Subject: New transforming stunt car

Hello,

We sell radio-controlled toys online and want a transforming stunt car on four mecanum wheels. It should drive in any direction, spin on the spot, and change between a low and a high stance while it stands on its wheels. We expect 100,000 a year. The buyers are children of eight and up, playing indoors and on dry paving.

In the low stance it must fit 430 x 240 x 115 mm, the space in our carton, and weigh no more than 1.25 kg. The change should lift the body at least 35 mm within 1.5 seconds. The body must never come closer than 8 mm to a hard floor, even halfway through. We want 1.5 m/s forward on a charged pack.

Our handset and wrist controller exist already and use 2.4 GHz. So does our USB charging lead, which takes a two-cell 7.4 V pack with an XT30 plug. Plan on 21 minutes of play at an average of 20 W. A parent should be able to reach the pack with an ordinary screwdriver, and a child should not.

Most of our returns are cars that arrive broken, or that stop changing shape after a week. Children pick these toys up by one end, force whatever moves, by hand and against the motors, and jam the wheels. The car has to take that and carry on. It must also survive a 1 m drop onto a hard floor, loose, and the parcel network in its carton. It has to pass EN 71-1, EN IEC 62115 and ASTM F963.

Our maker has an assembly line, and can call on moulders, die casters, press shops, turners, spring winders, printers and painters, rubber and foam converters, board assemblers and the usual motor and battery suppliers.

Please send us a design we can take to tooling.

Regards

# The design

**What the play asks of the structure**

I set 950 g as the design mass, but my piece estimates add up to 1,080 g, so I reckon the loads with that. Each wheel then stands on 1.08 × 9.81 / 4 = 2.6 N, which is little. The hard cases are the hands and the floor. Held out by one end, the car hangs on one joint. With estimates of 330 g for the body and 375 g for the far axle with its wheels, that joint bears 9.81 × (0.33 × 0.088 + 0.375 × 0.228) = 1.1 N m. A child can also wring the moving parts harder than any small motor.

**Changing stance by rolling the body over**

One way to lift the body is a cranked arm at each wheel. A 35 mm rise then needs four arms with cranks of at least 17.5 mm, four driven pivots and moving leads at each.

I join the body to two axle pods through slanted necks instead. Half a turn of both necks rolls the body over between the pods, and there are only two driven joints. Each neck axis rises 25° outward and the axle lies 52 mm from the neck's centre. The seam climbs from 49 to 89.5 mm above the floor, a rise of just over 40 mm. At 20° the rise would be 34 mm, which misses the target.

The tight moment comes with the body rolled about 55°, when its flank clears the floor by about 9 mm. With the same necks and pods, a 98 mm wheel would leave only 7 mm.

**One motor keeps both necks in step**

A motor at each neck would need two long gear trains, and sensing to keep the pods together. One 130-size motor, geared to a shaft through the body, does both. Five spur stages give 236:1 and the bevels 24:16, so 354:1 in all. Unloaded, that is 13,500 / 354 = 38 rpm. I plan on 180°/s under load, so a change takes 1 s.

Even if the whole car were lifted, the steepest lever is about 23 mm and the torque 1.08 × 9.81 × 0.023 = 0.24 N m. Two of the compound gears idle on the 4 mm twist shaft itself, which keeps the train to two axes 14.1 mm apart.

**Letting go before the teeth do**

Without a release, a stalled motor could put 0.0077 × 354 = 2.7 N m on one blocked neck, before losses. I estimate that the bevels bear 1.7. So the last spur gear has ramped dogs on both faces, one set for each neck, and a single spring presses all of them together. At the crests it gives 43 N. With 50° flanks and 11° of friction a neck lets go at 43 × 0.0048 × tan 61° × 1.5 = 0.56 N m, over twice the lifting load. With the cross pin's friction on the sliding plate, the rear one takes about 1.1.

Both sets can lift at once: that takes 2.2 mm, and the sliding plate has 2.8 mm of travel. With both necks blocked the motor may stall first, and its fuse then opens. Driving both necks against their stops brings a wrung neck back into step. Two micro switches on a cam report the stances. A leaf detent and the motor's drag hold them.

**Necks that carry the car and its wires**

Each neck turns on a hollow spigot of PA6-GF30. It runs on an 18 mm ring and an 11.2 mm tail about 20 mm apart, so the 1.1 N m becomes about 55 N at each bearing. Between the rings the section is 13 mm outside and 7.5 inside, with a modulus of 192 mm³, and sees 6 MPa.

Four motor leads run through the bore, gripped by a comb. The turn always reverses, so slack in the leads is enough and there is no slip ring. Driving the wheels from motors in the body would need two independent shafts through the same bent neck, so the wheel motors go in the pods.

**Two motors in a 108 mm pod**

The motors lie side by side and point opposite ways, with 1.1 mm between their flats. End to end, they would leave only 26 mm in front of each motor, and the gears and bearings take over 39 here. Three spur stages give 30.4:1, or 444 rpm unloaded and 2.4 m/s. At the lasting load of 0.04 N m, a quarter of the 0.16 N m stall, that leaves about 1.8 m/s. With a friction of 0.6 the tyres skid at no more than 2.6 × 0.6 × 0.051 = 0.08 N m, so on the floor a wheel spins before its motor stalls.

The 5 mm wheel shaft is hardened 23MnB4 in two acetal bushes. A collar takes the rollers' side thrust. The wheel's middle stands 25.5 mm out from the bush. At a yield of 640 MPa the shaft carries 640 × 12.3 / 25.5 = 309 N, about 30 times the car's weight.

**Mecanum wheels inside 240 mm**

Each wheel has eight rollers, 22 mm across, at 45°. The gaps between treads make the wheel hop only about 0.2 mm. Six rollers of the same length would hop 1.2 mm, and longer ones would widen the car.

Two clear polycarbonate plates trap the rollers. Their pockets open toward each other, so the moulds need no slides and the rollers are simply laid in. Solid nylon cores would weigh 8.2 g each, 263 g a car, so each core is a set of discs on a cross-shaped beam. The TPE tread is stretched over it.

**Body, pack and electrics**

The body is a 1.9 mm ABS shell, parted at the seam. The 7.4 V, 1.3 Ah pack holds 9.6 Wh, and 21 minutes at 20 W takes 7.0 Wh. Its door has a tongue at one end and a captive screw at the other.

One board carries the 2.4 GHz receiver, the controller and three dual motor bridges. Each motor has its own 0.75 A resettable fuse against jamming, behind a 5 A one for the car. Every lead that reaches the board has a plug there, but for the soldered aerial.

**Making 100,000 a year**

At this volume, and with 3.2 million rollers, nearly everything is injection moulded:

- ABS for covers and gear cases.
- Acetal for spur gears and bushes.
- PBT-GF30 for the bevel pinions and PA6-GF30 for the neck gears.
- The wheel shaft is headed, knurled, drilled and tapped, then hardened. The twist shaft is turned from bright C45 bar, and the clutch spring is coiled.
- Motors, pins, clips, screws, switches, pack and speaker are bought.

**Assembly and repair**

Each pod is wired, closed and tested with its neck as a module. The twist shaft is threaded from both ends and laid in the right half of the split twist case with its gears and both necks. The left half closes it and the board goes on outside. This spine drops into the lower shell. The top follows, held by eight screws from below, then the wheels on one screw each, and last the pack and door. A repairer can change a wheel alone, or lift off the top and unplug the board.

**Check against the brief**

- Size: met, 382 x 214 x 102 mm over the hub rings, inside 430 x 240 x 115.
- Mass: met on estimate. My piece estimates add up to 1,080 g, inside 1.25 kg, but the first shots must be weighed.
- Rise and time: rise met at 40 mm against 35. The 1 s change is calculated and still to be timed.
- Floor clearance: met on paper by a small margin, about 9 mm against 8, a third of the way through the turn. Play in the neck bearings can take about 0.5 mm of that, so it must be measured. In the low stance it is 11.6 mm under the door's screw head, which stands proud.
- Speed: met by calculation, 1.8 m/s at 7.4 V against 1.5. It falls as the pack empties.
- Play time: met on paper, to be tested.
- Handset, wrist controller and charging lead: 2.4 GHz and XT30 are provided. Pairing is to be tested.
- Pack access: met, one screw.
- Lifting by one end: met in the spigot, at 6 MPa against roughly 100 for PA6-GF30. The ABS socket and gear case that hold it are to be tested.
- Forcing by hand: between the stops the gears turn back or a clutch gives way. Past a stop they cannot help, and the spigot's lug and the ABS stop take it all. The stop's 8 mm² face yields near 40 × 8 × 0.0076 = 2.4 N m, or 25 N at a wheel: missed. It needs a larger face or a metal insert, then a test.
- Jammed wheels, parcel handling and the three standards: to be tested.
- 1 m drop: not shown. At 309 N a wheel the car needs 1,000 / (4 × 29) = 8.6 mm to stop, and the treads are under 4 mm thick. Stouter shafts or softer mounts must be worked out, then tested.
- Lasting past a week: not shown. Wear of the neck seats and clutch must be cycle tested.
- Driving any way and spinning: met, four motors and handed rollers.
- Volume: the processes suit it; mould cavities are to be worked out.

Three points stay open. The gearing has no seals, so sand and water will harm it, and paving has grit: it needs dust seals. The stance has no positive lock: can you accept that? The clutch's release torque depends on friction and grease: its dogs need shallower flanks.

design.py (build123d, millimetres) builds the pieces and their assembly, and ends with product, the parts list, where each made piece names the folder of its shop programs. Its other words: bodies: what moves as one, the first standing still; joins: how the copies of a body hold; joints: a tree, each at 0 in the pose drawn; stops: copies that meet at the end of a range; couples: gears, screws, belts and cables; followers: pushed along until they touch; rolls: how it runs on the floor; cables: drawn only; order: each copy with the way it comes from, and how far; show: about six seconds of the product at work; along: threaded on before the wire is fixed; bends: pressed aside as the other moves; yearly: how many are made in a year; spec: the ratings, loads, sizes and flows of such a product; drives: what moves each axis. Part 1 of 3:

FILE: design.py
"""Twisting stunt car with four mecanum wheels, without its handset and wrist unit.

The car's own frame has X toward the nose, Y to the left and Z up from the body's seam.
Half shells are modelled on their parting plane with Z pointing into the half.
"""
import functools
from math import acos, atan, atan2, copysign, cos, degrees, hypot, pi, radians, sin, sqrt, tan

from build123d import *


# ---------------------------------------------------------------- skeleton
WHEEL_D = 102
WHEELBASE = 280
TRACK = 164
SEAM_HEIGHT = 49
NECK_X = 88  # centre of each neck's ball, from the middle of the body
NECK_TILT = 25  # the neck axes point outward and up, so that the body rises as it rolls over
TWIST = 180  # travel of the necks
AXLE_RISE = WHEEL_D / 2 - SEAM_HEIGHT
POD_PITCH = degrees(atan2(AXLE_RISE, WHEELBASE / 2 - NECK_X))
POD_REACH = hypot(AXLE_RISE, WHEELBASE / 2 - NECK_X)
NECK_BEND = POD_PITCH - NECK_TILT
DRAFT = 1

# ---------------------------------------------------------------- screws, 2.6 x 8 for plastics, and M2.5 x 8 into the wheel shafts
SCREW_D, SCREW_L = 2.6, 8
WHEEL_THREAD, TAP_DRILL, TAP_DEPTH, DRILL_DEPTH = 2.5, 2.05, 7.5, 9
PILOT_D, PC_PILOT_D, CLEAR_D, BOSS_D = 2.2, 2.3, 2.9, 5.4
HEAD_ROOM_D, WELL_D = 5.5, 8
GRIP = 1.8  # plastic under a head
REGISTER = 0.8  # a boss enters its well by this much
PEG_D, PEG_PLAY = 1.6, 0.1
RETAINER_D, RETAINER_T = 5, 0.5  # the washer that keeps the door's screw captive

# ---------------------------------------------------------------- body
BODY_WALL = 1.9
# x, half width, height of the back, depth of the belly
BODY_ROWS = ((-84, 21.5, 21.5, 22), (-76, 29, 26.5, 25), (-60, 38, 28, 26.5), (-35, 48, 31.5, 29.5), (-10, 54.5, 36, 32.5),
             (15, 56, 39, 32.5), (40, 51, 37.5, 30.5), (62, 39, 32, 27.5), (75, 28, 26.5, 25.5), (84, 19, 20.5, 21))
BODY_FULLNESS = 2.1
COLLAR_R, COLLAR_X = 24.5, 77
HOOD_R, HOOD_LEAN, HOOD_PLAY = 21, 30, 0.3  # the hood's edge leans out from the collar's face
JOINT_GAP = 0.2
LIP_W, LIP_H, LIP_PLAY = 0.9, 1.5, 0.1
NOSE_STEP = 1.3
LAP = 3.2  # the nose shell lies on the upper shell by this much
NOSE_PLAN = ((-15, 11), (15, 23), (26, 29), (29, 41), (32, 64), (110, 64))
CHIN_X = (32, 76.5)
RIM_STEP = 1
RIM_PLAN = ((-9, 9), (38, 23), (71, 13))
CANOPY_PLAN = ((-5.5, 7), (37, 19), (67.5, 10.5))
CANOPY_T = 1.6
CANOPY_PEGS = ((4, 0), (46, 0))
PORT_X, PORT_PITCH, PORT_DS, PORT_RIM, PORT_MOAT, PORT_SINK = 25, 8.7, (5.4, 6.8, 5.4), 0.8, 1.2, 0.5
DECK_PLAN = ((-76, 15), (-45, 31), (-17, 42), (23, 43), (22.5, 29), (5, 21.5), (-18, 12.5))
DECK_T, DECK_SINK = 1.2, 0.8
DECK_PEGS = ((-66, 0), (4, 33), (4, -33))
PANEL_GAP, CEMENT = 0.4, 0.12
WINDOW_PLAN = ((39, 34), (42, 42), (53, 37), (71, 24), (63, 24))
WINDOW_SINK, WINDOW_FOOT, WINDOW_BEVEL = 0.9, 9, 1.8
COLLAR_SCREW, COLLAR_BOSS_H, COLLAR_EAR_D = (85, 23.5), 13, 6.4
BODY_SCREW, BODY_SCREW_Z = (56, 21), 13
LAMP_FACES = ((68, 40.5), (-64, 43))
LAMP_TOE, LENS_D, LENS_L, LENS_WALL, LENS_FLUTES, LENS_FACETS = 15, 18, 26, 1.5, 20, 10
LENS_EAR = (1.5, 3.5, 6)  # thick, proud, high
RIB = 1.3
BAY_X, BAY_W, BAY_ROOF, BAY_WALL = (-37, 39.4), 39, 16.2, 1.4
PLINTH_X, PLINTH_Z, PLINTH_TAIL_W = (-49.5, 48), 33.4, 18
DOOR_SCREW_X, DOOR_SLOT_X, DOOR_TONGUE_W, DOOR_TONGUE_L = 43, -41, 12, 3.5
DOOR_SKIRT_X, DOOR_SKIRT_H, DOOR_RIB_PITCH = (-34, 35), 5.5, 20
LEAD_GRIP_X, LEAD_GRIP_Z, LEAD_GRIP_PITCH = -47.4, 19.7, 4  # where the battery's leads are gripped
PACK, PACK_PLAY = (62, 34, 15), 1.6
PACK_PLUG, PLUG_PITCH = (5.2, 20.5, 10.2), 5  # an XT30 pair, mated
PACK_X = BAY_X[1] - (PACK[0] + PACK_PLAY) / 2
PACK_STOP_X = BAY_X[1] - PACK[0] - PACK_PLAY
PLUG_X, PLUG_Z = PACK_STOP_X - RIB - 0.2 - PACK_PLUG[0] / 2, BAY_ROOF + PACK[2] - PACK_PLUG[2] / 2
FOAM, FOAM_X = (60, 20, 3), -2
POWER_X, POWER_Z, POWER_SWITCH, POWER_KNOB, POWER_THROW = -56, 24.2, (7, 15, 6.5), 3, 3.5
SPEAKER_D, SPEAKER_RIM, SPEAKER_H, SPEAKER_Z = 27, 2.2, 4.5, 35.5

# ---------------------------------------------------------------- pods
POD_WALL = 1.4
# along the axle, toward the body, away from it, half height, fullness toward the body and away from it
POD_HALF_ROWS = ((0, 28.5, 37, 28.5, 2.9, 2.3), (12, 28.5, 35.5, 27.5, 2.9, 2.3), (22, 28, 32, 25.5, 2.8, 2.3), (31, 26, 27, 22, 2.4, 2.2),
                 (37, 25.5, 26, 23, 2.1, 2.1), (46, 27, 27, 26.5, 2, 2), (53, 27.3, 27.3, 27.3, 2, 2))
BAND_Y, BAND_R = (46.5, 54), 28
POD_END = BAND_Y[1] - POD_WALL
POD_SCREWS, POD_SCREW_Z = ((27, 17), (-21.8, 13.6)), 5
TRIM_T = 1.15
TRIM_PLAN = ((-45, 29), (-14, 29), (8, 24), (27, 13))
TRIM_PEGS = ((2, 14), (2, -14))
EMBLEM_STEP = 0.6
EMBLEM_PLAN = ((-8, 0), (-8, 5), (-11, 7.5), (-17.5, 7.5), (-20, 10.5), (-20, 16), (-3, 16), (14, 12), (19, 7.5), (19, 0))
EMBLEM_BAR = (-23.5, -11, 3)
BLOCK_X, BLOCK_W, BLOCK_H, BLOCK_BLEND = -33.5, 29, 21, 3
STUB_R, STUB_X = 13.4, -37.4
SNOUT_X, SNOUT_WALL, SOCKET_SQUEEZE = -33.8, 2.1, 0.03
CASE_RIB_Y, CASE_RIB_W = 3, 26

# ---------------------------------------------------------------- necks, all but the ball
BALL_R, BALL_WALL = 19, 1.7
HOOD_PEG_X = 13.5
TONGUE, TONGUE_L, TONGUE_GROOVE, GROOVE_DEPTH, CHANNEL = 13, 29.5, (23.4, 25.8), 1, 6.5
SOCKET_END = TONGUE_L - POD_REACH
SPIGOT_D, SPIGOT_BORE, SPIGOT_L, SPIGOT_FLATS = 13, 7.5, 24, 11.4
NECK_GEAR_X = -17.5  # the back of its teeth
CIRCLIP_GROOVE_D, CIRCLIP_T, CIRCLIP_W = 12.4, 1, 2  # DIN 471 size 13
JOURNAL_D, JOURNAL_X, TAIL_D, TAIL_X = 18, (-3.2, 0), 11.2, -19.9
THRUST_RING_D, THRUST_RING_X = 17.4, (-10.1, -7.4)
STOP_LUG_T = 3
COMB_X, COMB_PITCH = (20.4, 22), 2.4

# ---------------------------------------------------------------- wheels
ROLLERS, ROLLER_ANGLE = 8, 45
ROLLER_D, TREAD_L = 22, 40
ROLLER_CIRCLE = (WHEEL_D - ROLLER_D) / 2
GROOVES, GROOVE_W, GROOVE_R, TREAD_BAND = 12, 2.6, 9, 3.6
CORE_D, CORE_L = 14.5, 44
CORE_WEB, CORE_CROSS, CORE_SPINE_D, CORE_DISCS, CORE_DISC_T = 1.2, 13, 2.2, (1.9, 10.3), 0.9
TREAD_STRETCH, TREAD_BEAD = 0.4, 0.4
STUB_D, STUB_END = 4, 26.2
LUG_FACE, LUG_BACK, LUG_PLAN = 22.3, 28, (4.3, 5.8, 16.8)  # along the roller; half axes and place of its oval
LUG_ROUND = 1.5
RIDGE_Z, SKIRT_T = 22, 1.9
RIDGE_Y = LUG_FACE / sin(radians(ROLLER_ANGLE)) - RIDGE_Z
PLATE_Z = RIDGE_Z + SKIRT_T
PLEAT_ROOT, VALLEY = 25, (41, 22.5)
SKIRT_PLAN = ((39.5, 9.5), (41, 18), (38, 23.5))
DISH_R, DISH_Z, DISH_WALL, DISH_RIBS = 15.5, 13, 1.4, 12
LEDGE_R, LEDGE_Z = 21, 20.5
HUB_BOSS_D, HUB_BOSS_Z = 9.5, 18
PLATE_SCREWS, PLATE_SCREW_R, PLATE_SCREW_Z = 3, 24, 9
HEX_AF, HEX_FLOOR, HEX_L, HEX_LAND = 8, 4.5, 20.5, 12
RING_D, RING_BORE, RING_T, RING_TABS, RING_TAB_W = 50, 42.6, 1, 6, 4.5
RING_LEG_R, RING_BARB = (18.3, 19.3), 0.35
HANDS = (1, -1, 1, -1)  # front left, front right, rear right, rear left
WHEEL_TURNS = (-7, -10, -5, 17)

# ---------------------------------------------------------------- gearing
MODULE, SHIFT, THINNING, CENTRE_PLAY, LONG_TIP = 0.5, 0.3, 0.04, 0.1, 0.08
PINION_Z, FIRST_Z, SECOND_Z, OUTPUT_Z = 10, (30, 10), (32, 12), 38
PIN_D, PIN_BORE, PIN_LAND, GEAR_FACE, GEAR_NOSE, END_PLAY = 2, 2.1, 14, 3.5, 0.4, 0.2
THRUST_LAND, GATE_LAND = (3.4, 0.4), 1.4
PINION_L = 7.5  # it is pressed on flush with the end of the motor's shaft
FIRST_L, SECOND_L, SECOND_TEETH_L, SECOND_HUB_D, GEAR_WEB = 9, 20, 7, 7.5, 1.6
MOTOR_D, MOTOR_FLATS, MOTOR_L, MOTOR_SHAFT_L = 20.1, 15.1, 25, 10  # 130-size motor
MOTOR_NOSE, MOTOR_TAIL, MOTOR_TERMINALS = (6.15, 1.7), (10, 2.3), (8.5, 1.4, 5)
MOTOR_OVERALL, MOTOR_END_ROOM = 38, (1.2, 0.6)  # its shaft stands out of the rear boss too, and turns in a relief with this room behind it and round it
CASE_WALL = 1.4


def centres(pinion, wheel, module=MODULE):
    return module * (pinion + wheel) / 2 + CENTRE_PLAY


# Wheel drive: X runs out along the axle, Y across it in the case's parting plane.
SECOND_Y = centres(SECOND_Z[1], OUTPUT_Z)
FIRST_Y = SECOND_Y - centres(FIRST_Z[1], SECOND_Z[0])
MOTOR_Y = FIRST_Y - centres(PINION_Z, FIRST_Z[0])
MOTOR_X = 17
FIRST_X, SECOND_X = MOTOR_X + 3.5, MOTOR_X + 8.5
FIRST_PIN, SECOND_PIN = (MOTOR_X - 0.5, 16), (MOTOR_X + 5.5, 26)  # start, length
SHAFT_D, SHAFT_X, SHAFT_COLLAR = 5, (34.3, TRACK / 2 - HEX_FLOOR), (49.8, 51.3, 7)
BUSH_D, BUSH_L, BUSH_FLANGE = 8, 5, (10, 1)
OUTPUT_X, OUTPUT_FACE, OUTPUT_HUB_D = 39.2, 6, 8.5
PRESS = 0.06
CASE_SCREWS = ((31.6, -10.5), (48.5, -13.6))

# Twist drive: X runs toward the nose, Y up, Z to the right.
BEVEL_MODULE, BEVEL_Z, BEVEL_FACE, BEVEL_SHIFT = 1, (16, 24), 7, 0.15
PINION_CONE = degrees(atan(sin(radians(NECK_TILT)) / (BEVEL_Z[1] / BEVEL_Z[0] + cos(radians(NECK_TILT)))))
CONES = (PINION_CONE, NECK_TILT - PINION_CONE)
CONE_HEIGHTS = [BEVEL_MODULE * z / 2 / tan(radians(c)) for z, c in zip(BEVEL_Z, CONES)]
LINE_Y = (CONE_HEIGHTS[1] + NECK_GEAR_X) * sin(radians(NECK_TILT))
BEVEL_X = NECK_X + (CONE_HEIGHTS[1] + NECK_GEAR_X) * cos(radians(NECK_TILT)) - CONE_HEIGHTS[0]
LINE_D, LINE_L, LINE_CHAMFER, LINE_BORE, LINE_LAND, FLATS_PLAY = 4, 154, 0.4, 4.1, 12, 0.08
BEVEL_HUB_D, BEVEL_HUB_L, CLUTCH_HUB_L = 13, 7.5, 10.5
CROSS_PIN_L, CROSS_SLOT_DEPTH = 10, 3.5
# Two idlers run free on the twist shaft; the motor, the lay gear and the third gear lie in line under it.
IDLER_Z, LAY_Z, THIRD_Z, CLUTCH_Z, LAST_MODULE = (46, 18), (38, 10), (38, 10), 25, 0.8
LAY_Y = LINE_Y - centres(PINION_Z, IDLER_Z[0])
TWIST_MOTOR_X, IDLER_XS, LAY_X, THIRD_X = -8.7, (-3.5, 14.5), 10.2, 25.3  # where each compound gear's wheel begins
IDLER_FACE, IDLER_L, IDLER_TEETH_L, LONG_HUB_D = 4, 17.4, 7.9, 10.4
THIRD_FACE, THIRD_L, THIRD_TEETH_L = 6, 32.1, 8
LAY_PIN_X, THIRD_PIN, THIRD_PIN_D = 5.6, (21.9, 40), 2.5
# The clutch gear is free on the shaft and has dogs on both faces, so that each neck has its own release. In front they drive the clutch pinion;
# behind they drive the plate, which slides on a cross pin and turns the shaft and the rear pinion. One spring presses all three together.
DOGS, DOG_R, DOG_H, DOG_FLANK = 8, (3.7, 5.9), 1.2, 50
CLUTCH_FACE, CLUTCH_WEB, CLUTCH_PLATE_L, CLUTCH_FLOOR, SPRING_SEAT = 7.2, 2.4, 7.5, 1.2, 1
CLUTCH_X = BEVEL_X - CLUTCH_HUB_L - DOG_H - 0.1 - CLUTCH_WEB / 2
CLUTCH_PLATE_X = CLUTCH_X - CLUTCH_WEB / 2 - 0.1 - DOG_H - CLUTCH_PLATE_L
SPRING_D, SPRING_WIRE, SPRING_COILS, SPRING_FITTED, SPRING_FREE = 9, 1.1, 4, 11, 15.6  # 35 N, and 43 N on the dogs' crests
SPRING_X = CLUTCH_PLATE_X + SPRING_SEAT - SPRING_FITTED
CLIP_GROOVE_D, CLIP_GROOVE_W, CLIP_T, WASHER = 3.2, 0.7, 0.6, (4.3, 9, 0.8)  # DIN 6799 size 3.2, ISO 7089 M4
WASHER_XS = (SPRING_X - WASHER[2], BEVEL_X + BEVEL_FACE)
CLIP_XS = (WASHER_XS[0] - CLIP_T, WASHER_XS[1] + WASHER[2], -BEVEL_X - BEVEL_FACE - CLIP_T)
CROSS_PIN_XS = (CLUTCH_PLATE_X + SPRING_SEAT + 1.5, BEVEL_HUB_L - BEVEL_X - CROSS_SLOT_DEPTH + PIN_D / 2 + 0.05)
CAM_L, CAM_R, CAM_LIFT, CAM_LUG = 15, 5, 1.2, (2.8, 2.5)  # the lug's width and length
CAM_X = BEVEL_HUB_L - BEVEL_X + CAM_L / 2
DETENT_L, DETENT_SPAN, DETENT_W, DETENT_T, DETENT_NOSE, NOTCH_DEPTH = 22, 18, 3, 0.9, 0.95, 0.55
DETENT_X = CAM_X + CAM_L / 2 + 0.9
CAM_END = DETENT_X + DETENT_W + 1.7
STANCE_SWITCH, PLUNGER_D, PLUNGER_L, PLUNGER_TRAVEL = (5.8, 6.5, 12.8), 1.8, 2, 1.6
STANCE_Y = LINE_Y - CAM_R - PLUNGER_L
STANCE_XS = (CAM_X + 3, CAM_X - 3)
NECK_SCREW, DATUM_SCREW, REGISTER_RELIEF = (88.1, -14.5), (-14, 18.5), 0.3
SPINE_SCREWS = (NECK_SCREW, (-NECK_SCREW[0], NECK_SCREW[1]), (-60, 21.8), DATUM_SCREW, (62.3, 21.8), (50, -12))
SPINE_WEB = ((-66, -3), (-46, -3), (-37, -10.5), (56, -10.5), (66, -3), (66, 21), (46, 21), (34, 18), (-46, 18), (-58, 21), (-66, 21))
NECK_WEB = ((70, 16.3), (79.3, 16.3), (93, -13.1), (83, -17))
SADDLE_X = 70.7
BOARD_X, BOARD_Y, BOARD_Z, BOARD_T, BOARD_CORNER = (-34, 38), (-14, 27.5), 17.8, 1.6, 7
BOARD_SCREWS, BOARD_STUDS = ((-27, -8), (26, -8), (-2, 23.5)), ((29.5, 15.5), (-16, 9))
# first pin, step to the next and count of each JST socket on the board, and the aerial's hole
SOCKETS = {"battery": ((-19.7, -8.2), (3.96, 0), 2), "front pod": ((33.5, 3), (0, 2.5), 4), "rear pod": ((-29.5, 10.5), (0, -2.5), 4), "twist motor": ((-11.25, 23.5), (2.5, 0), 2),
           "stance": ((-24.5, 23), (2, 0), 4), "speaker": ((31.5, 24), (2, 0), 2), "lamps": ((34, -11), (0, 2), 4), "aerial": ((23, 25), (0, 0), 1)}
MOTOR_WIRE, SIGNAL_WIRE, SUPPLY_WIRE, WIRE_SQUEEZE = 1.1, 0.8, 1.4, 0.1


# ================================================================ shapes that several pieces share
def both_sides(half):
    """A plan outline from its left half."""
    return [*half, *[(x, -y) for x, y in reversed(half) if y]]


def four(x, y):
    return [(sx * x, sy * y) for sx in (1, -1) for sy in (1, -1)]


def rectangle(x0, x1, y0, y1):
    return [(x0, y0), (x1, y0), (x1, y1), (x0, y1)]


def slab(plan, z0, z1, draft=DRAFT, corner=0.0, grow=0.0):
    """A plan outline raised from z0 to z1; it narrows by the draft on the way, up or down."""
    clockwise = sum(a[0] * b[1] - b[0] * a[1] for a, b in zip(plan, [*plan[1:], plan[0]])) < 0
    with BuildPart() as part:
        with BuildSketch(Plane.XY.offset(z0)) as sketch:
            Polygon(*(plan[::-1] if clockwise else plan), align=None)
            if corner:
                fillet(sketch.vertices(), corner)
            if grow:
                offset(amount=grow, kind=Kind.INTERSECTION)
        extrude(amount=z1 - z0, taper=draft)
    return part.part


def post(d, z0, z1, at=(0, 0), draft=0.0):
    """A round post, d across at z0; it widens by the draft toward z1, up or down."""
    plane = Plane((*at, z0), z_dir=(0, 0, copysign(1, z1 - z0)))
    if not draft:
        return Solid.make_cylinder(d / 2, abs(z1 - z0), plane)
    return Solid.make_cone(d / 2, d / 2 + abs(z1 - z0) * tan(radians(draft)), abs(z1 - z0), plane)


def turned(profile, axis=Axis.Z):
    """A profile of (radius, place along the axis) revolved about Z or X."""
    with BuildPart() as part:
        with BuildSketch(Plane.XZ):
            Polygon(*[(r, s) if axis == Axis.Z else (s, -r) for r, s in profile], align=None)
        revolve(axis=axis)
    return part.part


def drum(x0, x1, r, y=0.0, flats=None, draft=DRAFT):
    """Half a drum along X that stands on the parting plane, with draft on its ends and flats."""
    half = flats / 2 if flats else r + 2
    round_bar = Solid.make_cylinder(r, x1 - x0 + 2, Plane((x0 - 1, y, 0), (0, 0, -1), (1, 0, 0)))
    return round_bar & slab(rectangle(x0, x1, y - half, y + half), 0, r + 1, draft)


def hexagon(across_flats):
    return [(across_flats / sqrt(3) * cos(k * pi / 3), across_flats / sqrt(3) * sin(k * pi / 3)) for k in range(6)]


def screw_boss(at, tip, root):
    return post(BOSS_D, tip, root, at, 0.6)


def pilot(at, mouth, floor, d=PILOT_D):
    return post(d, mouth, floor, at, -0.55)


def screw_well(at, rim, root):
    return post(WELL_D, rim, root, at, 0.6)


def well_holes(at, seat, top):
    """The register for the boss, the screw's clearance hole and the room for its head."""
    return [post(BOSS_D + 0.15, seat, seat - REGISTER - 0.1, at), post(CLEAR_D, seat - 1, seat + GRIP + 1, at), post(HEAD_ROOM_D, seat + GRIP, top, at, 0.6)]


def wire_slot(x0, x1, y, wire, floor, mouth):
    """A slot along X that squeezes a lead's insulation."""
    half = (wire - WIRE_SQUEEZE) / 2
    return slab(rectangle(x0, x1, y - half, y + half), floor, mouth, -0.6)


def section(x, y0, y1, high, fullness0, fullness1):
    """Half an oval across X, from 1 below the parting plane, that leans in by the draft."""
    lean = (high + 1) * tan(radians(1.5))
    points = [Vector(x, y1, -1)]
    for k in range(1, 12):
        across, up = cos(k * pi / 12), sin(k * pi / 12)
        half, fullness = (y1, fullness1) if across > 0 else (-y0, fullness0)
        reach = (abs(across) ** fullness + up ** fullness) ** (-1 / fullness)
        points.append(Vector(x, (half - lean * up * reach) * across * reach, -1 + (high + 1) * up * reach))
    points.append(Vector(x, y0, -1))
    ways = [Vector(0, -lean, s * (high + 1)) * pi / 12 for s in (1, -1)]
    return Wire([Edge.make_spline(points, ways, parameters=list(range(13)), scale=False), Edge.make_line(points[-1], points[0])])


@functools.cache
def skin(rows, grow, stations):
    """A smooth half body through rows of (x, y0, y1, height, fullness on each side), grown outward by a layer."""
    rates = [[(v - u) / (b[0] - a[0]) for u, v in zip(a, b)] for a, b in zip(rows, rows[1:])]
    spans = [b[0] - a[0] for a, b in zip(rows, rows[1:])]
    slopes = [rates[0], *([(p * h + q * g) / (g + h) for p, q in zip(a, b)] for a, b, g, h in zip(rates, rates[1:], spans, spans[1:])), rates[-1]]
    sections = []
    for i in range(stations):
        x = rows[0][0] + (rows[-1][0] - rows[0][0]) * i / (stations - 1)
        k = max(j for j in range(len(spans)) if rows[j][0] <= x + 1e-9)
        t, h = (x - rows[k][0]) / spans[k], spans[k]
        ends = list(zip(rows[k], rows[k + 1], slopes[k], slopes[k + 1]))
        size = [(1 + 2 * t) * (1 - t) ** 2 * a + t * (1 - t) ** 2 * h * p + t * t * (3 - 2 * t) * b + t * t * (t - 1) * h * q for a, b, p, q in ends]
        layer = [grow * hypot(1, 6 * t * (1 - t) * (b - a) / h + (1 - t) * (1 - 3 * t) * p + t * (3 * t - 2) * q) for a, b, p, q in ends]
        sections.append(section(x, size[1] - layer[1], size[2] + layer[2], size[3] + layer[3], *size[4:]))
    return Solid.make_loft(sections)


def back(grow=0.0):
    return skin(tuple((x, -w, w, up, BODY_FULLNESS, BODY_FULLNESS) for x, w, up, _ in BODY_ROWS), grow, 17)


def belly(grow=0.0):
    return skin(tuple((x, -w, w, down, BODY_FULLNESS, BODY_FULLNESS) for x, w, _, down in BODY_ROWS), grow, 17)


def pod_skin(grow=0.0):
    rows = [(y, -outer, inner, high, n_outer, n_inner) for y, inner, outer, high, n_inner, n_outer in POD_HALF_ROWS]
    return Rot(0, 0, 90) * skin((*[(-y, *rest) for y, *rest in rows[:0:-1]], *rows), grow, 21)


def zone(half_plan, corner, grow=0.0, draft=0.0):
    """The upright prism over a zone of a cover."""
    return slab(both_sides(half_plan), -2, 50, draft, corner, grow)


def pad(body, prism, radius):
    """What a prism cuts from a skin, with the cut edge rounded."""
    solid = (body & prism).solid()
    crown = solid.faces().filter_by(GeomType.BSPLINE).sort_by(Axis.Z)[-1]
    return solid.fillet(radius, [edge for edge in crown.edges() if (edge @ 0.5).Z > 0 and (edge @ 0.5).X < BODY_ROWS[-1][0] - 0.1])


def teeth(count, module, shift, cone=0.0, gap_first=False, longer=0.0):
    """Involute teeth of 20 degrees, with a tooth or a gap on +X; on a pitch cone they are those of its back cone."""
    lean, pressure = cos(radians(cone)), radians(20)
    pitch = module * count / 2 / lean
    base, tip, root = pitch * cos(pressure), pitch + module * (1 + shift) + longer, pitch - module * (1.25 - shift)

    def flank(r, side, tooth):
        roll = acos(min(base / r, 1))
        half = (module * (pi / 2 + 2 * shift * tan(pressure)) - THINNING * module / MODULE) / (2 * pitch) + tan(pressure) - pressure - tan(roll) + roll
        turn, radius = (2 * tooth + gap_first) * pi / count + side * half / lean, module * count / 2 + (r - pitch) / lean
        return Vector(radius * cos(turn), radius * sin(turn))

    start, edges = max(base, root), []
    radii = [start + (tip - start) * f for f in (0, 0.45, 1)]
    for k in range(count):
        rise, fall = [flank(r, -1, k) for r in radii], [flank(r, 1, k) for r in reversed(radii)]
        edges += [Edge.make_three_point_arc(*rise), Edge.make_line(rise[-1], fall[0]), Edge.make_three_point_arc(*fall)]
        if start > root:
            edges += [Edge.make_line(fall[-1], flank(root, 1, k)), Edge.make_line(flank(root, -1, k + 1), flank(start, -1, k + 1))]
        edges.append(Edge.make_line(flank(root, 1, k), flank(root, -1, k + 1)))
    return Face(Wire(edges))


def pinion_teeth(count, module=MODULE):
    return teeth(count, module, SHIFT)


def wheel_teeth(count, module=MODULE):
    """Their tips are lengthened, so that the mesh outlasts the play of pins and centres."""
    return teeth(count, module, -SHIFT, gap_first=True, longer=LONG_TIP)


# ================================================================ body
ENDS = (Rot(0, 0, 0), Rot(0, 0, 180))
FLIP = Rot(180, 0, 0)
LAMPS = [Pos(x, side * y) * Rot(0, 0, (side * LAMP_TOE if x > 0 else 180 - side * LAMP_TOE)) * Rot(0 if side * x < 0 else 180, 0, 0)
         for x, y in LAMP_FACES for side in (1, -1)]  # X points out of the lens, Y toward the middle of the car


def neck_frames():
    """In the lower shell, the centre of each ball, with X along its neck."""
    return [end * Pos(NECK_X, 0, 0) * Rot(0, NECK_TILT, 0) for end in ENDS]


def beyond_joints():
    """All that lies outside the necks' joint planes, and a gap inside them."""
    return [frame * Solid.make_box(60, 120, 120, Plane((-JOINT_GAP, -60, -60))) for frame in neck_frames()]


def collars(inset):
    profile = [(0, COLLAR_X - inset), (COLLAR_R + 0.3 - inset, COLLAR_X - inset), (COLLAR_R - inset, NECK_X - 0.8 - inset), (HOOD_R - 2 - inset, NECK_X - inset), (0, NECK_X - inset)]
    return [end * turned(profile, Axis.X) for end in ENDS]


def hoods(inset):
    return [end * Pos(NECK_X, 0, 0) * Rot(0, 90, 0) * Solid.make_sphere(HOOD_R - inset) for end in ENDS]


def seam_band(outer, inner, z0, z1):
    """A strip along the body's seam, between two depths into its wall."""
    with BuildPart() as part:
        for depth, mode in ((outer, Mode.ADD), (inner, Mode.SUBTRACT)):
            plan = Face(back(-depth).faces().sort_by(Axis.Z)[0].outer_wire())
            extrude(Pos(0, 0, z0 + 1) * plan, z1 - z0, dir=(0, 0, 1), mode=mode)
        add(slab(rectangle(-COLLAR_X + 2, COLLAR_X - 2, -70, 70), -5, 5, 0), mode=Mode.INTERSECT)
    return part.part


def lip_room():
    return seam_band(BODY_WALL - LIP_W - LIP_PLAY, BODY_WALL + 0.8, -1, LIP_H + 0.2)


def lamp_frames():
    """Each lamp's place with Z up, and the side on which the car's middle lies."""
    return [(Pos(*lamp.position) * Rot(0, 0, degrees(atan2(lamp.x_axis.direction.Y, lamp.x_axis.direction.X))), round(lamp.z_axis.direction.Z)) for lamp in LAMPS]


def lamp_ribs():
    """Behind each lens a rib that carries the LED, and a post for the lens's ear."""
    ribs, rear = [], -LENS_L - 0.1
    for place, side in lamp_frames():
        ribs.append(place * slab(rectangle(rear - RIB, rear, -side * 22, side * 13.5), 0, 40, -0.5))
        ribs.append(place * slab(rectangle(rear - 0.5, rear + LENS_EAR[0] + 1.4, side * (LENS_D / 2 + 0.6), side * 13.4), 0, 40, -0.5))
    return ribs


def lamp_seats():
    r = LENS_D / 2 + 0.15
    return [place * (drum(-LENS_L - 0.1, 3, r) & drum(-LENS_L - 3, 0.7, r + 1, draft=3.5)) for place, _ in lamp_frames()]


def lamp_notches():
    notches = []
    for place, side in lamp_frames():
        notches.append(place * drum(-LENS_L - 4, -LENS_L + 1, 2.55))
        notches.append(place * slab(rectangle(-LENS_L - 0.15, -LENS_L + LENS_EAR[0] + 0.15, side * 8, side * 15), -1, LENS_EAR[2] / 2 + 0.15, 0))
    return notches


def windows():
    """The sunk side windows, with a bevel all round."""
    rims = []
    for depth, grow, z in ((NOSE_STEP - WINDOW_SINK - 0.1, 0, WINDOW_FOOT), (NOSE_STEP + 0.1, WINDOW_BEVEL, 45)):
        prism = slab(WINDOW_PLAN, WINDOW_FOOT, 45, 0, 1.5, grow)
        rims += [(back(depth) & prism).faces().filter_by(GeomType.BSPLINE).sort_by(Axis.Z)[-1].outer_wire(), prism.faces().filter_by_position(Axis.Z, z, z)[0].outer_wire()]
    window = Solid.make_loft([rims[1], rims[0], *rims[2:]], ruled=True) - back(NOSE_STEP - WINDOW_SINK)
    return [window, window.mirror(Plane.XZ)]


def ports(grow=0.0):
    return [post(d + 2 * grow, 30, 50, (PORT_X, k * PORT_PITCH)) for k, d in zip((-1, 0, 1), PORT_DS)]


def roof_saddle(end):
    """It bears on the twist case over a bevel pinion."""
    x = end * SADDLE_X
    return slab(rectangle(x - RIB / 2, x + RIB / 2, -11, 11), LINE_Y + 5, 40, -0.6) - Pos(0, 0, LINE_Y) * drum(x - 3, x + 3, PINION_ROOM + CASE_WALL + 0.15)


def top_shell(outside, depth, end):
    """An outer skin with the collar of one end (1 front, -1 rear), hollowed to a depth under the back, with its lamp seats and screw bosses."""
    def here(*shapes):
        return [shape for shape in shapes if shape.center().X * end > 0]

    boss = [(0, -1), (BOSS_D / 2, -1), (BOSS_D / 2 - 0.2, COLLAR_BOSS_H - 1.4), (BOSS_D / 2 - 0.6, COLLAR_BOSS_H - 0.5), (1.2, COLLAR_BOSS_H), (0, COLLAR_BOSS_H)]
    with BuildPart() as room:
        add([back(-depth), *here(*collars(BODY_WALL))])
        add(here(*[screw_boss(at, BODY_SCREW_Z, 40) for at in four(*BODY_SCREW)], *[post(BOSS_D - 0.2, -2, 20, at, 0.6) for at in four(*COLLAR_SCREW)], *lamp_ribs(), roof_saddle(end)), mode=Mode.SUBTRACT)
    with BuildPart() as part:
        add([outside, *here(*collars(0))])
        add(here(*[Pos(*at) * turned(boss) for at in four(*COLLAR_SCREW)]))
        split(bisect_by=Plane.XY)
        add(room.part, mode=Mode.SUBTRACT)
        pilots = [*[pilot(at, 0, COLLAR_BOSS_H - 2) for at in four(*COLLAR_SCREW)], *[pilot(at, BODY_SCREW_Z, 27 if end > 0 else 22.5) for at in four(*BODY_SCREW)]]
        add(here(*hoods(-HOOD_PLAY), *lamp_seats(), *lamp_notches(), *pilots), mode=Mode.SUBTRACT)
    return part.part


def make_upper_shell():
    """The back and flanks; its front edge runs on under the nose shell."""
    with BuildPart() as part:
        add(top_shell(back() - (zone(DECK_PLAN, 4, PANEL_GAP) - back(-DECK_SINK)), BODY_WALL, -1))
        add(zone(NOSE_PLAN, 4, -LAP, -DRAFT), mode=Mode.SUBTRACT)
        add(lip_room(), mode=Mode.SUBTRACT)
        add([post(PEG_D + PEG_PLAY, 20, 50, at) for at in DECK_PEGS], mode=Mode.SUBTRACT)
    return part.part


def speaker_seat():
    """A ring in the roof under the ports."""
    r = SPEAKER_D / 2
    seat = turned([(r + 0.05, SPEAKER_Z - SPEAKER_RIM), (r + 1.2, SPEAKER_Z - SPEAKER_RIM), (r + 1.4, 44), (r - 1.2, 44), (r - 1, SPEAKER_Z), (r + 0.05, SPEAKER_Z)])
    return (Pos(PORT_X, 0) * seat) & back(0.5)


def make_nose_shell():
    with BuildPart() as outside:
        add(pad(back(NOSE_STEP), zone(NOSE_PLAN, 4, draft=DRAFT), 0.6))
        add(pad(back(NOSE_STEP + RIM_STEP), zone(RIM_PLAN, 3), 0.8))
        add(zone(CANOPY_PLAN, 2, PANEL_GAP) - back(NOSE_STEP - 0.1), mode=Mode.SUBTRACT)
        add(windows(), mode=Mode.SUBTRACT)
    with BuildPart() as part:
        add(top_shell(outside.part, BODY_WALL - NOSE_STEP, 1))
        add(back(CEMENT) - zone(NOSE_PLAN, 4, -LAP - CEMENT, -DRAFT), mode=Mode.SUBTRACT)
        add(speaker_seat())
        add(lip_room(), mode=Mode.SUBTRACT)
        add([*[post(PEG_D + PEG_PLAY, 20, 50, at) for at in CANOPY_PEGS], *ports(0.3)], mode=Mode.SUBTRACT)
    return part.part


def bay(grow=0.0):
    """The battery's pocket, which opens to the belly."""
    pocket = slab(rectangle(BAY_X[0] - 3, BAY_X[1], -BAY_W / 2, BAY_W / 2), BAY_ROOF - grow, PLINTH_Z + 1, -0.6, 1, grow)
    return pocket.split(Plane((BAY_X[0] - grow, 0, BAY_ROOF), z_dir=(1, 0, tan(radians(3.5)))))


def bay_ribs():
    """A low stop for the pack, over which a fingertip reaches its end."""
    foot, seat, rear, half = BAY_ROOF - 0.5, PLUG_Z - PACK_PLUG[2] / 2, PLUG_X - PACK_PLUG[0] / 2 - 0.2, PACK_PLUG[1] / 2 + 0.2
    stop = slab(rectangle(PACK_STOP_X - RIB, PACK_STOP_X, -half, half), foot, seat + 3, 0.55)
    cradle = [slab(rectangle(rear - RIB, PACK_STOP_X - 0.5, -RIB / 2, RIB / 2), foot, seat + 1.4, 0.55), slab(rectangle(PLUG_X - RIB / 2, PLUG_X + RIB / 2, -half - RIB, half + RIB), foot, seat + 1.4, 0.55)]
    return stop + (cradle[0] + cradle[1] - slab(rectangle(rear, PACK_STOP_X, -half, half), seat, seat + 2, 0))


def plinth(inset, top, draft=DRAFT):
    """The flat land round the bay; it narrows behind, round the door's tongue."""
    half = BAY_W / 2 + 2.2
    plan = both_sides([(PLINTH_X[0], PLINTH_TAIL_W / 2), (BAY_X[0] - 3, half), (PLINTH_X[1], half)])
    return slab(plan, 18, top, draft, 4, -inset)


def bay_slot():
    """The way for the door's tongue and the battery's lead through the bay's rear wall."""
    return slab(rectangle(DOOR_SLOT_X, BAY_X[0] + 2, -DOOR_TONGUE_W / 2 - 0.2, DOOR_TONGUE_W / 2 + 0.2), PLINTH_Z + 1, BAY_ROOF - 3, -0.6)


def lead_grip():
    """A rib behind the bay that takes the pull on the battery's leads."""
    x0, x1, top = LEAD_GRIP_X - RIB / 2, LEAD_GRIP_X + RIB / 2, LEAD_GRIP_Z - 1.9
    slots = [wire_slot(x0 - 1, x1 + 1, side * LEAD_GRIP_PITCH / 2, SUPPLY_WIRE, LEAD_GRIP_Z + SUPPLY_WIRE / 2, top - 1) for side in (1, -1)]
    return slab(rectangle(x0, x1, -LEAD_GRIP_PITCH - 0.5, LEAD_GRIP_PITCH + 0.5), top, PLINTH_Z, -0.5) - slots


def lower_room():
    """The room in the lower shell, less its wells, ribs and the battery bay."""
    half_x, half_y = POWER_SWITCH[0] / 2 + 0.05, POWER_SWITCH[1] / 2 + 0.05
    with BuildPart() as part:
        add(belly(-BODY_WALL))
        add(collars(BODY_WALL))
        add(hoods(BODY_WALL))
        add(plinth(BODY_WALL, PLINTH_Z - GRIP))
        add(bay(BAY_WALL), mode=Mode.SUBTRACT)
        add(screw_boss((DOOR_SCREW_X - 0.2, 0), PLINTH_Z - SCREW_L - 0.5, 40), mode=Mode.SUBTRACT)
        add([screw_well(at, -BODY_SCREW_Z - REGISTER, 40) for at in four(*BODY_SCREW)], mode=Mode.SUBTRACT)
        add([screw_well(at, -2, 30) for at in four(*COLLAR_SCREW)], mode=Mode.SUBTRACT)
        add([*lamp_ribs(), lead_grip()], mode=Mode.SUBTRACT)
        for x, frame in zip((SADDLE_X, -SADDLE_X), neck_frames()):
            add(slab(rectangle(x - RIB / 2, x + RIB / 2, -11, 11), 13.5, 40, -0.6) - frame * neck_barrel(0.15), mode=Mode.SUBTRACT)
        pocket = rectangle(POWER_X - half_x, POWER_X + half_x, -half_y, half_y)
        add(slab(pocket, POWER_Z - 3, 40, -DRAFT, grow=RIB) - slab(pocket, POWER_Z - 4, POWER_Z, 0), mode=Mode.SUBTRACT)
    return part.part


def make_lower_shell():
    with BuildPart() as part:
        add(belly())
        add(plinth(0, PLINTH_Z))
        add([*collars(0), *hoods(0)])
        add(beyond_joints(), mode=Mode.SUBTRACT)
        add([post(COLLAR_EAR_D, -1, GRIP, at) for at in four(*COLLAR_SCREW)])
        split(bisect_by=Plane.XY)
        add([screw_well(at, -BODY_SCREW_Z - REGISTER, 5) for at in four(*BODY_SCREW)])
        add(lower_room(), mode=Mode.SUBTRACT)
        add(seam_band(BODY_WALL - LIP_W + 0.02, BODY_WALL - 0.05, -LIP_H, 0))
        add([place * Solid.make_box(LENS_L + 1, LENS_D + 0.5, 3, Plane((-LENS_L - 0.2, -LENS_D / 2 - 0.25, -3))) for place, _ in lamp_frames()], mode=Mode.SUBTRACT)
        add([*lamp_seats(), *lamp_notches()], mode=Mode.SUBTRACT)
        add([bay() - bay_ribs(), bay_slot(), pilot((DOOR_SCREW_X, 0), PLINTH_Z, PLINTH_Z - SCREW_L + 0.5)], mode=Mode.SUBTRACT)
        add(post(RETAINER_D + 0.2, PLINTH_Z - RETAINER_T, PLINTH_Z + 1, (DOOR_SCREW_X, 0), 3), mode=Mode.SUBTRACT)
        add([hole for at in four(*BODY_SCREW) for hole in well_holes(at, -BODY_SCREW_Z, 40)], mode=Mode.SUBTRACT)
        add([hole for at in four(*COLLAR_SCREW) for hole in well_holes(at, 0, 30)[1:]], mode=Mode.SUBTRACT)
        slot = (POWER_KNOB + POWER_THROW) / 2
        add(slab(rectangle(POWER_X - POWER_KNOB / 2 - 0.3, POWER_X + POWER_KNOB / 2 + 0.3, -slot - 0.3, slot + 0.3), POWER_Z - 1, 40, -3), mode=Mode.SUBTRACT)
    return part.part


def make_chin_cover():
    """The nose's lower half, which lies on the belly."""
    with BuildPart() as part:
        add(pad(belly(NOSE_STEP), slab(rectangle(*CHIN_X, -64, 64), -2, 50), 0.7))
        split(bisect_by=Plane.XY.offset(0.1))
        add([belly(CEMENT), *lamp_seats()], mode=Mode.SUBTRACT)
        add(plinth(-0.1, 40, -DRAFT), mode=Mode.SUBTRACT)
        add([post(HEAD_ROOM_D + 1.2, 15, 40, (BODY_SCREW[0], side * BODY_SCREW[1]), DRAFT) for side in (1, -1)], mode=Mode.SUBTRACT)
    return part.part


def panel(plan, corner, seat, thickness, pegs):
    """A panel that follows the back, with pegs that reach through the shell."""
    with BuildPart() as part:
        add(pad(back(seat + thickness), zone(plan, corner), thickness / 2.5))
        add(back(seat) - [post(PEG_D, 10, 50, at) for at in pegs], mode=Mode.SUBTRACT)
        add(back(seat - 3), mode=Mode.SUBTRACT)
    return part.part


CANOPY_SEAT, DECK_SEAT = NOSE_STEP - 0.1 + CEMENT, CEMENT - DECK_SINK


def make_canopy():
    with BuildPart() as part:
        add(panel(CANOPY_PLAN, 2, CANOPY_SEAT, CANOPY_T, CANOPY_PEGS))
        moats = ports(PORT_RIM + PORT_MOAT)
        add(moats[0].fuse(*moats[1:]) - ports(PORT_RIM) - back(CANOPY_SEAT + CANOPY_T - PORT_SINK), mode=Mode.SUBTRACT)
        add(ports(), mode=Mode.SUBTRACT)
    return part.part


def make_deck_panel():
    return panel(DECK_PLAN, 4, DECK_SEAT, DECK_T, DECK_PEGS)


def make_lens():
    """Z runs from the open end to the face, X toward the ear."""
    r = LENS_D / 2
    with BuildPart() as part:
        add(turned([(0, LENS_L - 1.2), (2, LENS_L - 1.2), (2.6, LENS_L - 0.4), (5.6, LENS_L - 0.4), (6.2, LENS_L), (r - 1, LENS_L), (r - 0.3, LENS_L - 0.7), (r, 0), (0, 0)]))
        with BuildSketch():
            RegularPolygon(r + 0.15, LENS_FACETS, major_radius=False)
        extrude(amount=LENS_L, taper=1.7, mode=Mode.INTERSECT)
        add(post(LENS_D - 2 * LENS_WALL, 0, LENS_L - 2.4, draft=-0.7), mode=Mode.SUBTRACT)
        with PolarLocations(0, LENS_FLUTES):
            add(slab(rectangle(r - 2.2, r + 1, -0.55, 0.55), LENS_L - 0.6, LENS_L + 1, -10), mode=Mode.SUBTRACT)
        add(slab(rectangle(r - 1, r + LENS_EAR[1], -LENS_EAR[2] / 2, LENS_EAR[2] / 2), 0, LENS_EAR[0], 0))
    return part.part


def make_battery_door():
    """Z points into the car from the door's inner face; two skirts reach into the bay and stiffen it, and ribs on them centre the pack."""
    riser, half = DOOR_SLOT_X + 0.2, DOOR_TONGUE_W / 2
    with BuildPart() as part:
        add(slab(rectangle(riser, PLINTH_X[1] - 0.6, -BAY_W / 2 - 1.6, BAY_W / 2 + 1.6), 0, -GRIP, 3, 3.5))
        with GridLocations(1, BAY_W - RIB - 0.2, 1, 2):
            add(slab(rectangle(*DOOR_SKIRT_X, -RIB / 2, RIB / 2), 0, DOOR_SKIRT_H))
        with Locations((PACK_X, 0)), GridLocations(DOOR_RIB_PITCH, PACK[1] + PACK_PLAY + RIB - 0.4, 3, 2):
            add(slab(rectangle(-RIB / 2, RIB / 2, -RIB / 2, RIB / 2), 0, DOOR_SKIRT_H - 0.3))
        add(slab(rectangle(riser, riser + 1.6, -half, half), -0.5, GRIP + 1.5, 0))
        add(slab(rectangle(riser - DOOR_TONGUE_L, riser + 1, -half, half), GRIP + 0.1, GRIP + 1.5, 0))
        with Locations((DOOR_SCREW_X, 0)):
            Hole(SCREW_D / 2 + 0.1)
        with Locations(*[(DOOR_SCREW_X - 10 - 3 * k, 0) for k in range(3)]):
            add(slab(rectangle(-0.6, 0.6, -7, 7), -1, -GRIP - 0.6, 10))
    return part.part


# ================================================================ pods
def snout():
    """The outer end of the square socket that clamps the neck's tongue."""
    half = TONGUE / 2 + SNOUT_WALL
    return slab(rectangle(SNOUT_X, SOCKET_END, -half, half), 0, half)


def socket_ribs():
    """The socket runs on inside the pod, between two cheeks and under a rib that joins the inner screw bosses."""
    half, across = TONGUE / 2, POD_SCREWS[1][1]
    cheeks = [slab(rectangle(SNOUT_X, SOCKET_END, side * (half - 0.3), side * (half + RIB)), 0, 40, -0.5) for side in (1, -1)]
    return [*cheeks, slab(rectangle(SOCKET_END - RIB - 0.2, SOCKET_END - 0.2, -across, across), half - 0.3, 40, -0.5), slab(rectangle(SNOUT_X, SOCKET_END - 1, -RIB / 2, RIB / 2), half - 0.3, 40, -0.5)]


def socket_bore():
    """It is a little lower than the tongue, so that the pod's screws squeeze it."""
    half = TONGUE / 2 + 0.05
    return slab(rectangle(SNOUT_X - 1, SOCKET_END + 1, -half, half), 0, TONGUE / 2 - SOCKET_SQUEEZE, 0.6)


def axle_holes():
    return [Rot(0, 0, side * 90) * drum(POD_END - 2, BAND_Y[1] + 1, BUSH_FLANGE[0] / 2 + 0.28 + CASE_WALL, draft=4) for side in (1, -1)]


def pod_screws():
    return [(x, side * y) for x, y in POD_SCREWS for side in (1, -1)]

def pod_shell(posts):
    with BuildPart() as part:
        add(pod_skin())
        split(bisect_by=Plane.XY)
        band = drum(*BAND_Y, BAND_R).solid()
        add([Rot(0, 0, side * 90) * band.fillet(0.6, band.edges().filter_by_position(Axis.Z, 1, BAND_R)) for side in (1, -1)])
        add(snout())
        ribs = [slab(rectangle(-CASE_RIB_W / 2, CASE_RIB_W / 2, y - RIB / 2, y + RIB / 2), MOTOR_D / 2 + 0.3 + CASE_WALL, 40, -0.5) for y in (CASE_RIB_Y, -CASE_RIB_Y)]
        add((pod_skin(-POD_WALL) & slab(rectangle(-50, 50, -POD_END, POD_END), -2, 40)) - ribs - socket_ribs() - posts, mode=Mode.SUBTRACT)
        key = slab(rectangle(TONGUE_GROOVE[0] + 0.15 - POD_REACH, TONGUE_GROOVE[1] - 0.15 - POD_REACH, -9, 9), TONGUE / 2 - GROOVE_DEPTH + 0.1, 12, 0)
        add(socket_bore() - key, mode=Mode.SUBTRACT)
        add(axle_holes(), mode=Mode.SUBTRACT)
        add([post(PEG_D + PEG_PLAY, 15, 40, at) for at in TRIM_PEGS], mode=Mode.SUBTRACT)
    return part.part


def make_upper_pod_shell():
    with BuildPart() as part:
        add(pod_shell([screw_boss(at, POD_SCREW_Z, 40) for at in pod_screws()]))
        add([pilot(at, POD_SCREW_Z, 15 if at[0] > 0 else 18) for at in pod_screws()], mode=Mode.SUBTRACT)
    return part.part


def make_lower_pod_shell():
    with BuildPart() as part:
        rim = -POD_SCREW_Z - REGISTER
        add(pod_shell([screw_well(at, rim, 40) for at in pod_screws()]))
        add([screw_well(at, rim, 1) for at in pod_screws()])
        add([hole for at in pod_screws() for hole in well_holes(at, -POD_SCREW_Z, 40)], mode=Mode.SUBTRACT)
    return part.part


def trim_block(inset):
    """The block on the trim's inner face and the round stub that meets the neck's ball."""
    half, top = BLOCK_W / 2 - inset, BLOCK_H - inset
    with BuildPart() as part:
        with BuildSketch(Plane.YZ.offset(BLOCK_X + inset)) as sketch:
            with BuildLine():
                Polyline((half - 1.5, top - 2.5), (half, -1), (-half, -1), (1.5 - half, top - 2.5))
                ThreePointArc((1.5 - half, top - 2.5), (0, top), (half - 1.5, top - 2.5))
            make_face()
            fillet(sketch.vertices().group_by(Axis.Y)[-1], 3 - inset)
        extrude(amount=24)
        split(bisect_by=Plane((BLOCK_X + inset, 0, -2), z_dir=(1, 0, tan(radians(-2)))))
        if not inset:
            fillet([edge for edge in part.faces().sort_by(Axis.X)[0].edges() if (edge @ 0.5).Z > 0], 1)
        add(Pos(0, 0, -0.5) * drum(STUB_X - (inset > 0), -25, STUB_R + 0.5 - inset))
    return part.part


def pod_trim(reliefs):
    with BuildPart() as part:
        add(pad(pod_skin(CEMENT + TRIM_T), zone(TRIM_PLAN, 5, draft=DRAFT), 0.6))
        add(trim_block(0))
        fillet([edge for edge in part.edges(Select.NEW) if (edge @ 0.5).Z > 0], BLOCK_BLEND)
        for plan in reliefs:
            add(pad(pod_skin(CEMENT + TRIM_T + EMBLEM_STEP), slab(plan, 12, 40, 0, 0.8), 0.5))
        split(bisect_by=Plane.XY.offset(0.1))
        add(pod_skin(CEMENT) - [post(PEG_D, 10, 50, at) for at in TRIM_PEGS], mode=Mode.SUBTRACT)
        add([pod_skin(-POD_WALL - 1), trim_block(TRIM_T)], mode=Mode.SUBTRACT)
    return part.part


def make_upper_pod_trim():
    emblem = [*EMBLEM_PLAN[1:-1], *[(x, -y) for x, y in EMBLEM_PLAN[-2:0:-1]]]
    return pod_trim([emblem, rectangle(*EMBLEM_BAR[:2], -EMBLEM_BAR[2], EMBLEM_BAR[2])])


def make_lower_pod_trim():
    """Two holes let the driver through to the pod's inner screws."""
    with BuildPart() as part:
        add(pod_trim([]))
        add([post(HEAD_ROOM_D + 1, 12, 40, at, DRAFT) for at in pod_screws() if at[0] < 0], mode=Mode.SUBTRACT)
    return part.part


# ================================================================ necks: X along the axis, outward from the ball's centre, Y up
def make_neck_ball():
    """Z is the neck's axis here, X is up."""
    half, inner = TONGUE / 2 + 0.1, BALL_R - BALL_WALL
    bottom = BALL_R * sin(radians(NECK_BEND) - atan2(half, sqrt(BALL_R ** 2 - half ** 2)))
    ring = sqrt(inner ** 2 - half ** 2)
    top = ring * sin(radians(NECK_BEND) + atan2(half, sqrt(ring ** 2 - half ** 2)))
    with BuildPart() as part:
        Sphere(BALL_R)
        Sphere(inner, mode=Mode.SUBTRACT)
        split(bisect_by=Plane.XY.offset(JOINT_GAP))
        add(slab(rectangle(bottom, top, -half, half), 0, BALL_R + 1, 0), mode=Mode.SUBTRACT)  # for the tongue
        add(post(PEG_D + PEG_PLAY, 5, BALL_R, (HOOD_PEG_X, 0)), mode=Mode.SUBTRACT)
    return part.part


def make_hood():
    """It is cemented on the ball and turns with it, inside the collar. Z is the neck's axis, X is up."""
    seat = BALL_R + CEMENT
    with BuildPart() as part:
        Sphere(HOOD_R, rotation=(0, 0, 180))
        Sphere(seat, rotation=(0, 0, 180), mode=Mode.SUBTRACT)
        split(bisect_by=Plane.XY.offset(JOINT_GAP))
        split(bisect_by=Plane.XY.rotated((0, -NECK_TILT - HOOD_LEAN, 0)), keep=Keep.BOTTOM)
        split(bisect_by=Plane.YZ.offset(1.2))
        add(post(PEG_D, 10.5, HOOD_R, (HOOD_PEG_X, 0)) & Solid.make_sphere(seat + 0.5))
    return part.part


def wire_channel():
    """Open to one side; across it stands a comb that grips the four motor leads, two in each slot."""
    half = CHANNEL / 2
    slots = [wire_slot(COMB_X[0] - 1, COMB_X[1] + 1, side * COMB_PITCH / 2, MOTOR_WIRE, -MOTOR_WIRE, half) for side in (1, -1)]
    comb = slab(rectangle(*COMB_X, -half - 1, half + 1), -half - 1, MOTOR_WIRE + 0.3, 0.6) - slots
    return Rot(0, 0, NECK_BEND) * (slab(rectangle(3, TONGUE_L + 2, -half, half), -half, TONGUE, -DRAFT) - comb)


def spigot_bore(length=SPIGOT_L):
    return turned([(0, 4.5), (SPIGOT_BORE / 2 - 0.25, 4.5), (SPIGOT_BORE / 2, -SPIGOT_L), (SPIGOT_BORE / 2, -length - 0.5), (0, -length - 0.5)], Axis.X)


def make_neck_spigot():
    """It runs on its outer ring and on its tail; the inner ring takes the pull."""
    r, ring, tail, half = SPIGOT_D / 2, JOURNAL_D / 2, TAIL_D / 2, TONGUE / 2
    groove = (NECK_GEAR_X - CIRCLIP_T - 0.15, NECK_GEAR_X)
    profile = [(0, -SPIGOT_L), (tail - 0.3, -SPIGOT_L), (tail, -SPIGOT_L + 0.3), (tail, TAIL_X), (r, TAIL_X + 0.3), (r, groove[0]), (CIRCLIP_GROOVE_D / 2, groove[0]), (CIRCLIP_GROOVE_D / 2, groove[1]), (r, groove[1])]
    for d, (x0, x1) in ((THRUST_RING_D, THRUST_RING_X), (JOURNAL_D, JOURNAL_X)):
        profile += [(r, x0), (d / 2, x0 + 0.2), (d / 2, x1 - 0.2), (r, x1)]
    profile += [(r, 6), (0, 6.6)]
    tongue = both_sides([(1, half), (TONGUE_GROOVE[0], half), (TONGUE_GROOVE[0], half - GROOVE_DEPTH), (TONGUE_GROOVE[1], half - GROOVE_DEPTH), (TONGUE_GROOVE[1], half), (TONGUE_L, half)])
    with BuildPart() as part:
        add([Rot(0, 0, NECK_BEND) * slab(tongue, 0, side * half, 0.6) for side in (1, -1)])
        add(turned([(ring - 0.3, -4), (2 * ring, -4), (2 * ring, 0.5), (ring - 0.3, 0.1)], Axis.X), mode=Mode.SUBTRACT)
        add(turned(profile, Axis.X))
        for side in (1, -1):
            add(slab(rectangle(-SPIGOT_L - 1, NECK_GEAR_X + BEVEL_FACE + 0.05, -r, r), side * SPIGOT_FLATS / 2, side * ring, 0), mode=Mode.SUBTRACT)
        add(slab(rectangle(THRUST_RING_X[1] - 0.5, JOURNAL_X[0] + 0.5, 0.4 - ring, 1 - r), -STOP_LUG_T / 2, STOP_LUG_T / 2, 0))  # the stop lug
        add([spigot_bore(), wire_channel()], mode=Mode.SUBTRACT)
    return part.part


# ================================================================ wheels: Z runs outward from the wheel's middle plane
def roller_place(hand):
    """The first roller's middle, with Z along its axis."""
    return Pos(ROLLER_CIRCLE, 0, 0) * Rot(-hand * ROLLER_ANGLE, 0, 0)


def tread_radius(along):
    """The barrel whose outline, slanted, lies on the wheel's circle."""
    slant, s = sin(radians(ROLLER_ANGLE)), along
    for _ in range(20):
        centre = hypot(ROLLER_CIRCLE, s * slant)
        ball, rate = WHEEL_D / 2 - centre, s * slant ** 2 / centre
        s = along - ball * rate
    return ball * sqrt(1 - rate ** 2)


def make_roller_tread():
    """It is stretched over the core, and its bead drops between the two middle discs."""
    end, bore = TREAD_L / 2, (CORE_D - TREAD_STRETCH) / 2
    bead = CORE_DISCS[0] - CORE_DISC_T / 2 - 0.25
    with BuildPart() as part:
        with BuildSketch(Plane.XZ) as sketch:
            with BuildLine():
                Polyline((tread_radius(end), end), (bore, end), (bore, bead), (bore - TREAD_BEAD, bead - 0.4), (bore - TREAD_BEAD, 0.4 - bead), (bore, -bead), (bore, -end), (tread_radius(end), -end))
                ThreePointArc((tread_radius(end), -end), (ROLLER_D / 2, 0), (tread_radius(end), end))
            make_face()
            fillet([v for v in sketch.vertices() if v.X > bore + 0.5], 0.9)
        revolve(axis=Axis.Z)
        for side in (1, -1):
            with PolarLocations(0, GROOVES):
                add(slab(rectangle(GROOVE_R, ROLLER_D, -GROOVE_W / 2, GROOVE_W / 2), side * TREAD_BAND / 2, side * end, -0.3), mode=Mode.SUBTRACT)
    return part.part


def make_roller_core():
    """Discs on a cross-shaped beam, hidden by the tread but for the end caps and stubs."""
    spine, rim, cap, root, disc = CORE_SPINE_D / 2, CORE_D / 2, CORE_L / 2, CORE_WEB / 2, CORE_DISC_T / 2
    half = []
    for z in CORE_DISCS:
        half += [(spine, z - disc - 0.08), (rim, z - disc), (rim, z + disc), (spine, z + disc + 0.08)]
    half += [(spine, cap - 2.9), (rim, cap - 2.8), (rim, cap - 1.6), (rim - 0.5, cap - 0.8), (STUB_D / 2 + 1.5, cap - 0.1), (STUB_D / 2, cap), (STUB_D / 2, STUB_END - 0.4), (STUB_D / 2 - 0.4, STUB_END - 0.05), (0, STUB_END)]
    with BuildPart() as part:
        add(turned([*[(r, -z) for r, z in reversed(half)], *half]))
        with BuildSketch():
            Rectangle(CORE_CROSS, CORE_WEB)
            Polygon(*both_sides([(root, 0), (root - 0.08, CORE_CROSS / 2), (0.08 - root, CORE_CROSS / 2), (-root, 0)]), align=None)
        extrude(amount=cap - 2, both=True)
    return part.part


def pleats(lift, flare=0.0):
    """All that lies under the wheel plate's pleated skirt: a petal square to each roller, and a roof over the next."""
    def corner(k, x, y, z):
        return Vector(x, y, z + lift).rotate(Axis.Z, 360 / ROLLERS * k)

    valley_z = RIDGE_Z + RIDGE_Y - VALLEY[1]
    root, ridge = [[corner(k, x, RIDGE_Y, RIDGE_Z) for k in range(ROLLERS + 1)] for x in (PLEAT_ROOT, 56)]
    valley, rim = [[corner(k, x, VALLEY[1], valley_z) for k in range(ROLLERS + 1)] for x in (VALLEY[0], 53)]
    ridge_foot, rim_foot = [[Vector(p.X * (1 + flare), p.Y * (1 + flare), -12) for p in ring] for ring in (ridge, rim)]
    faces = [root[:-1], [p for pair in zip(ridge_foot[:-1], rim_foot) for p in pair]]
    for k in range(ROLLERS):
        faces += [[root[k], ridge[k], rim[k], valley[k]], [root[k], valley[k], root[k + 1]], [valley[k], ridge[k + 1], root[k + 1]], [valley[k], rim[k], ridge[k + 1]]]
        for a, b, c, d in ((ridge[k], rim[k], rim_foot[k], ridge_foot[k]), (rim[k], ridge[k + 1], ridge_foot[k + 1], rim_foot[k])):
            faces += [[a, b, c], [a, c, d]]
    return Solid(Shell([Face(Wire.make_polygon(face)) for face in faces])).fix()
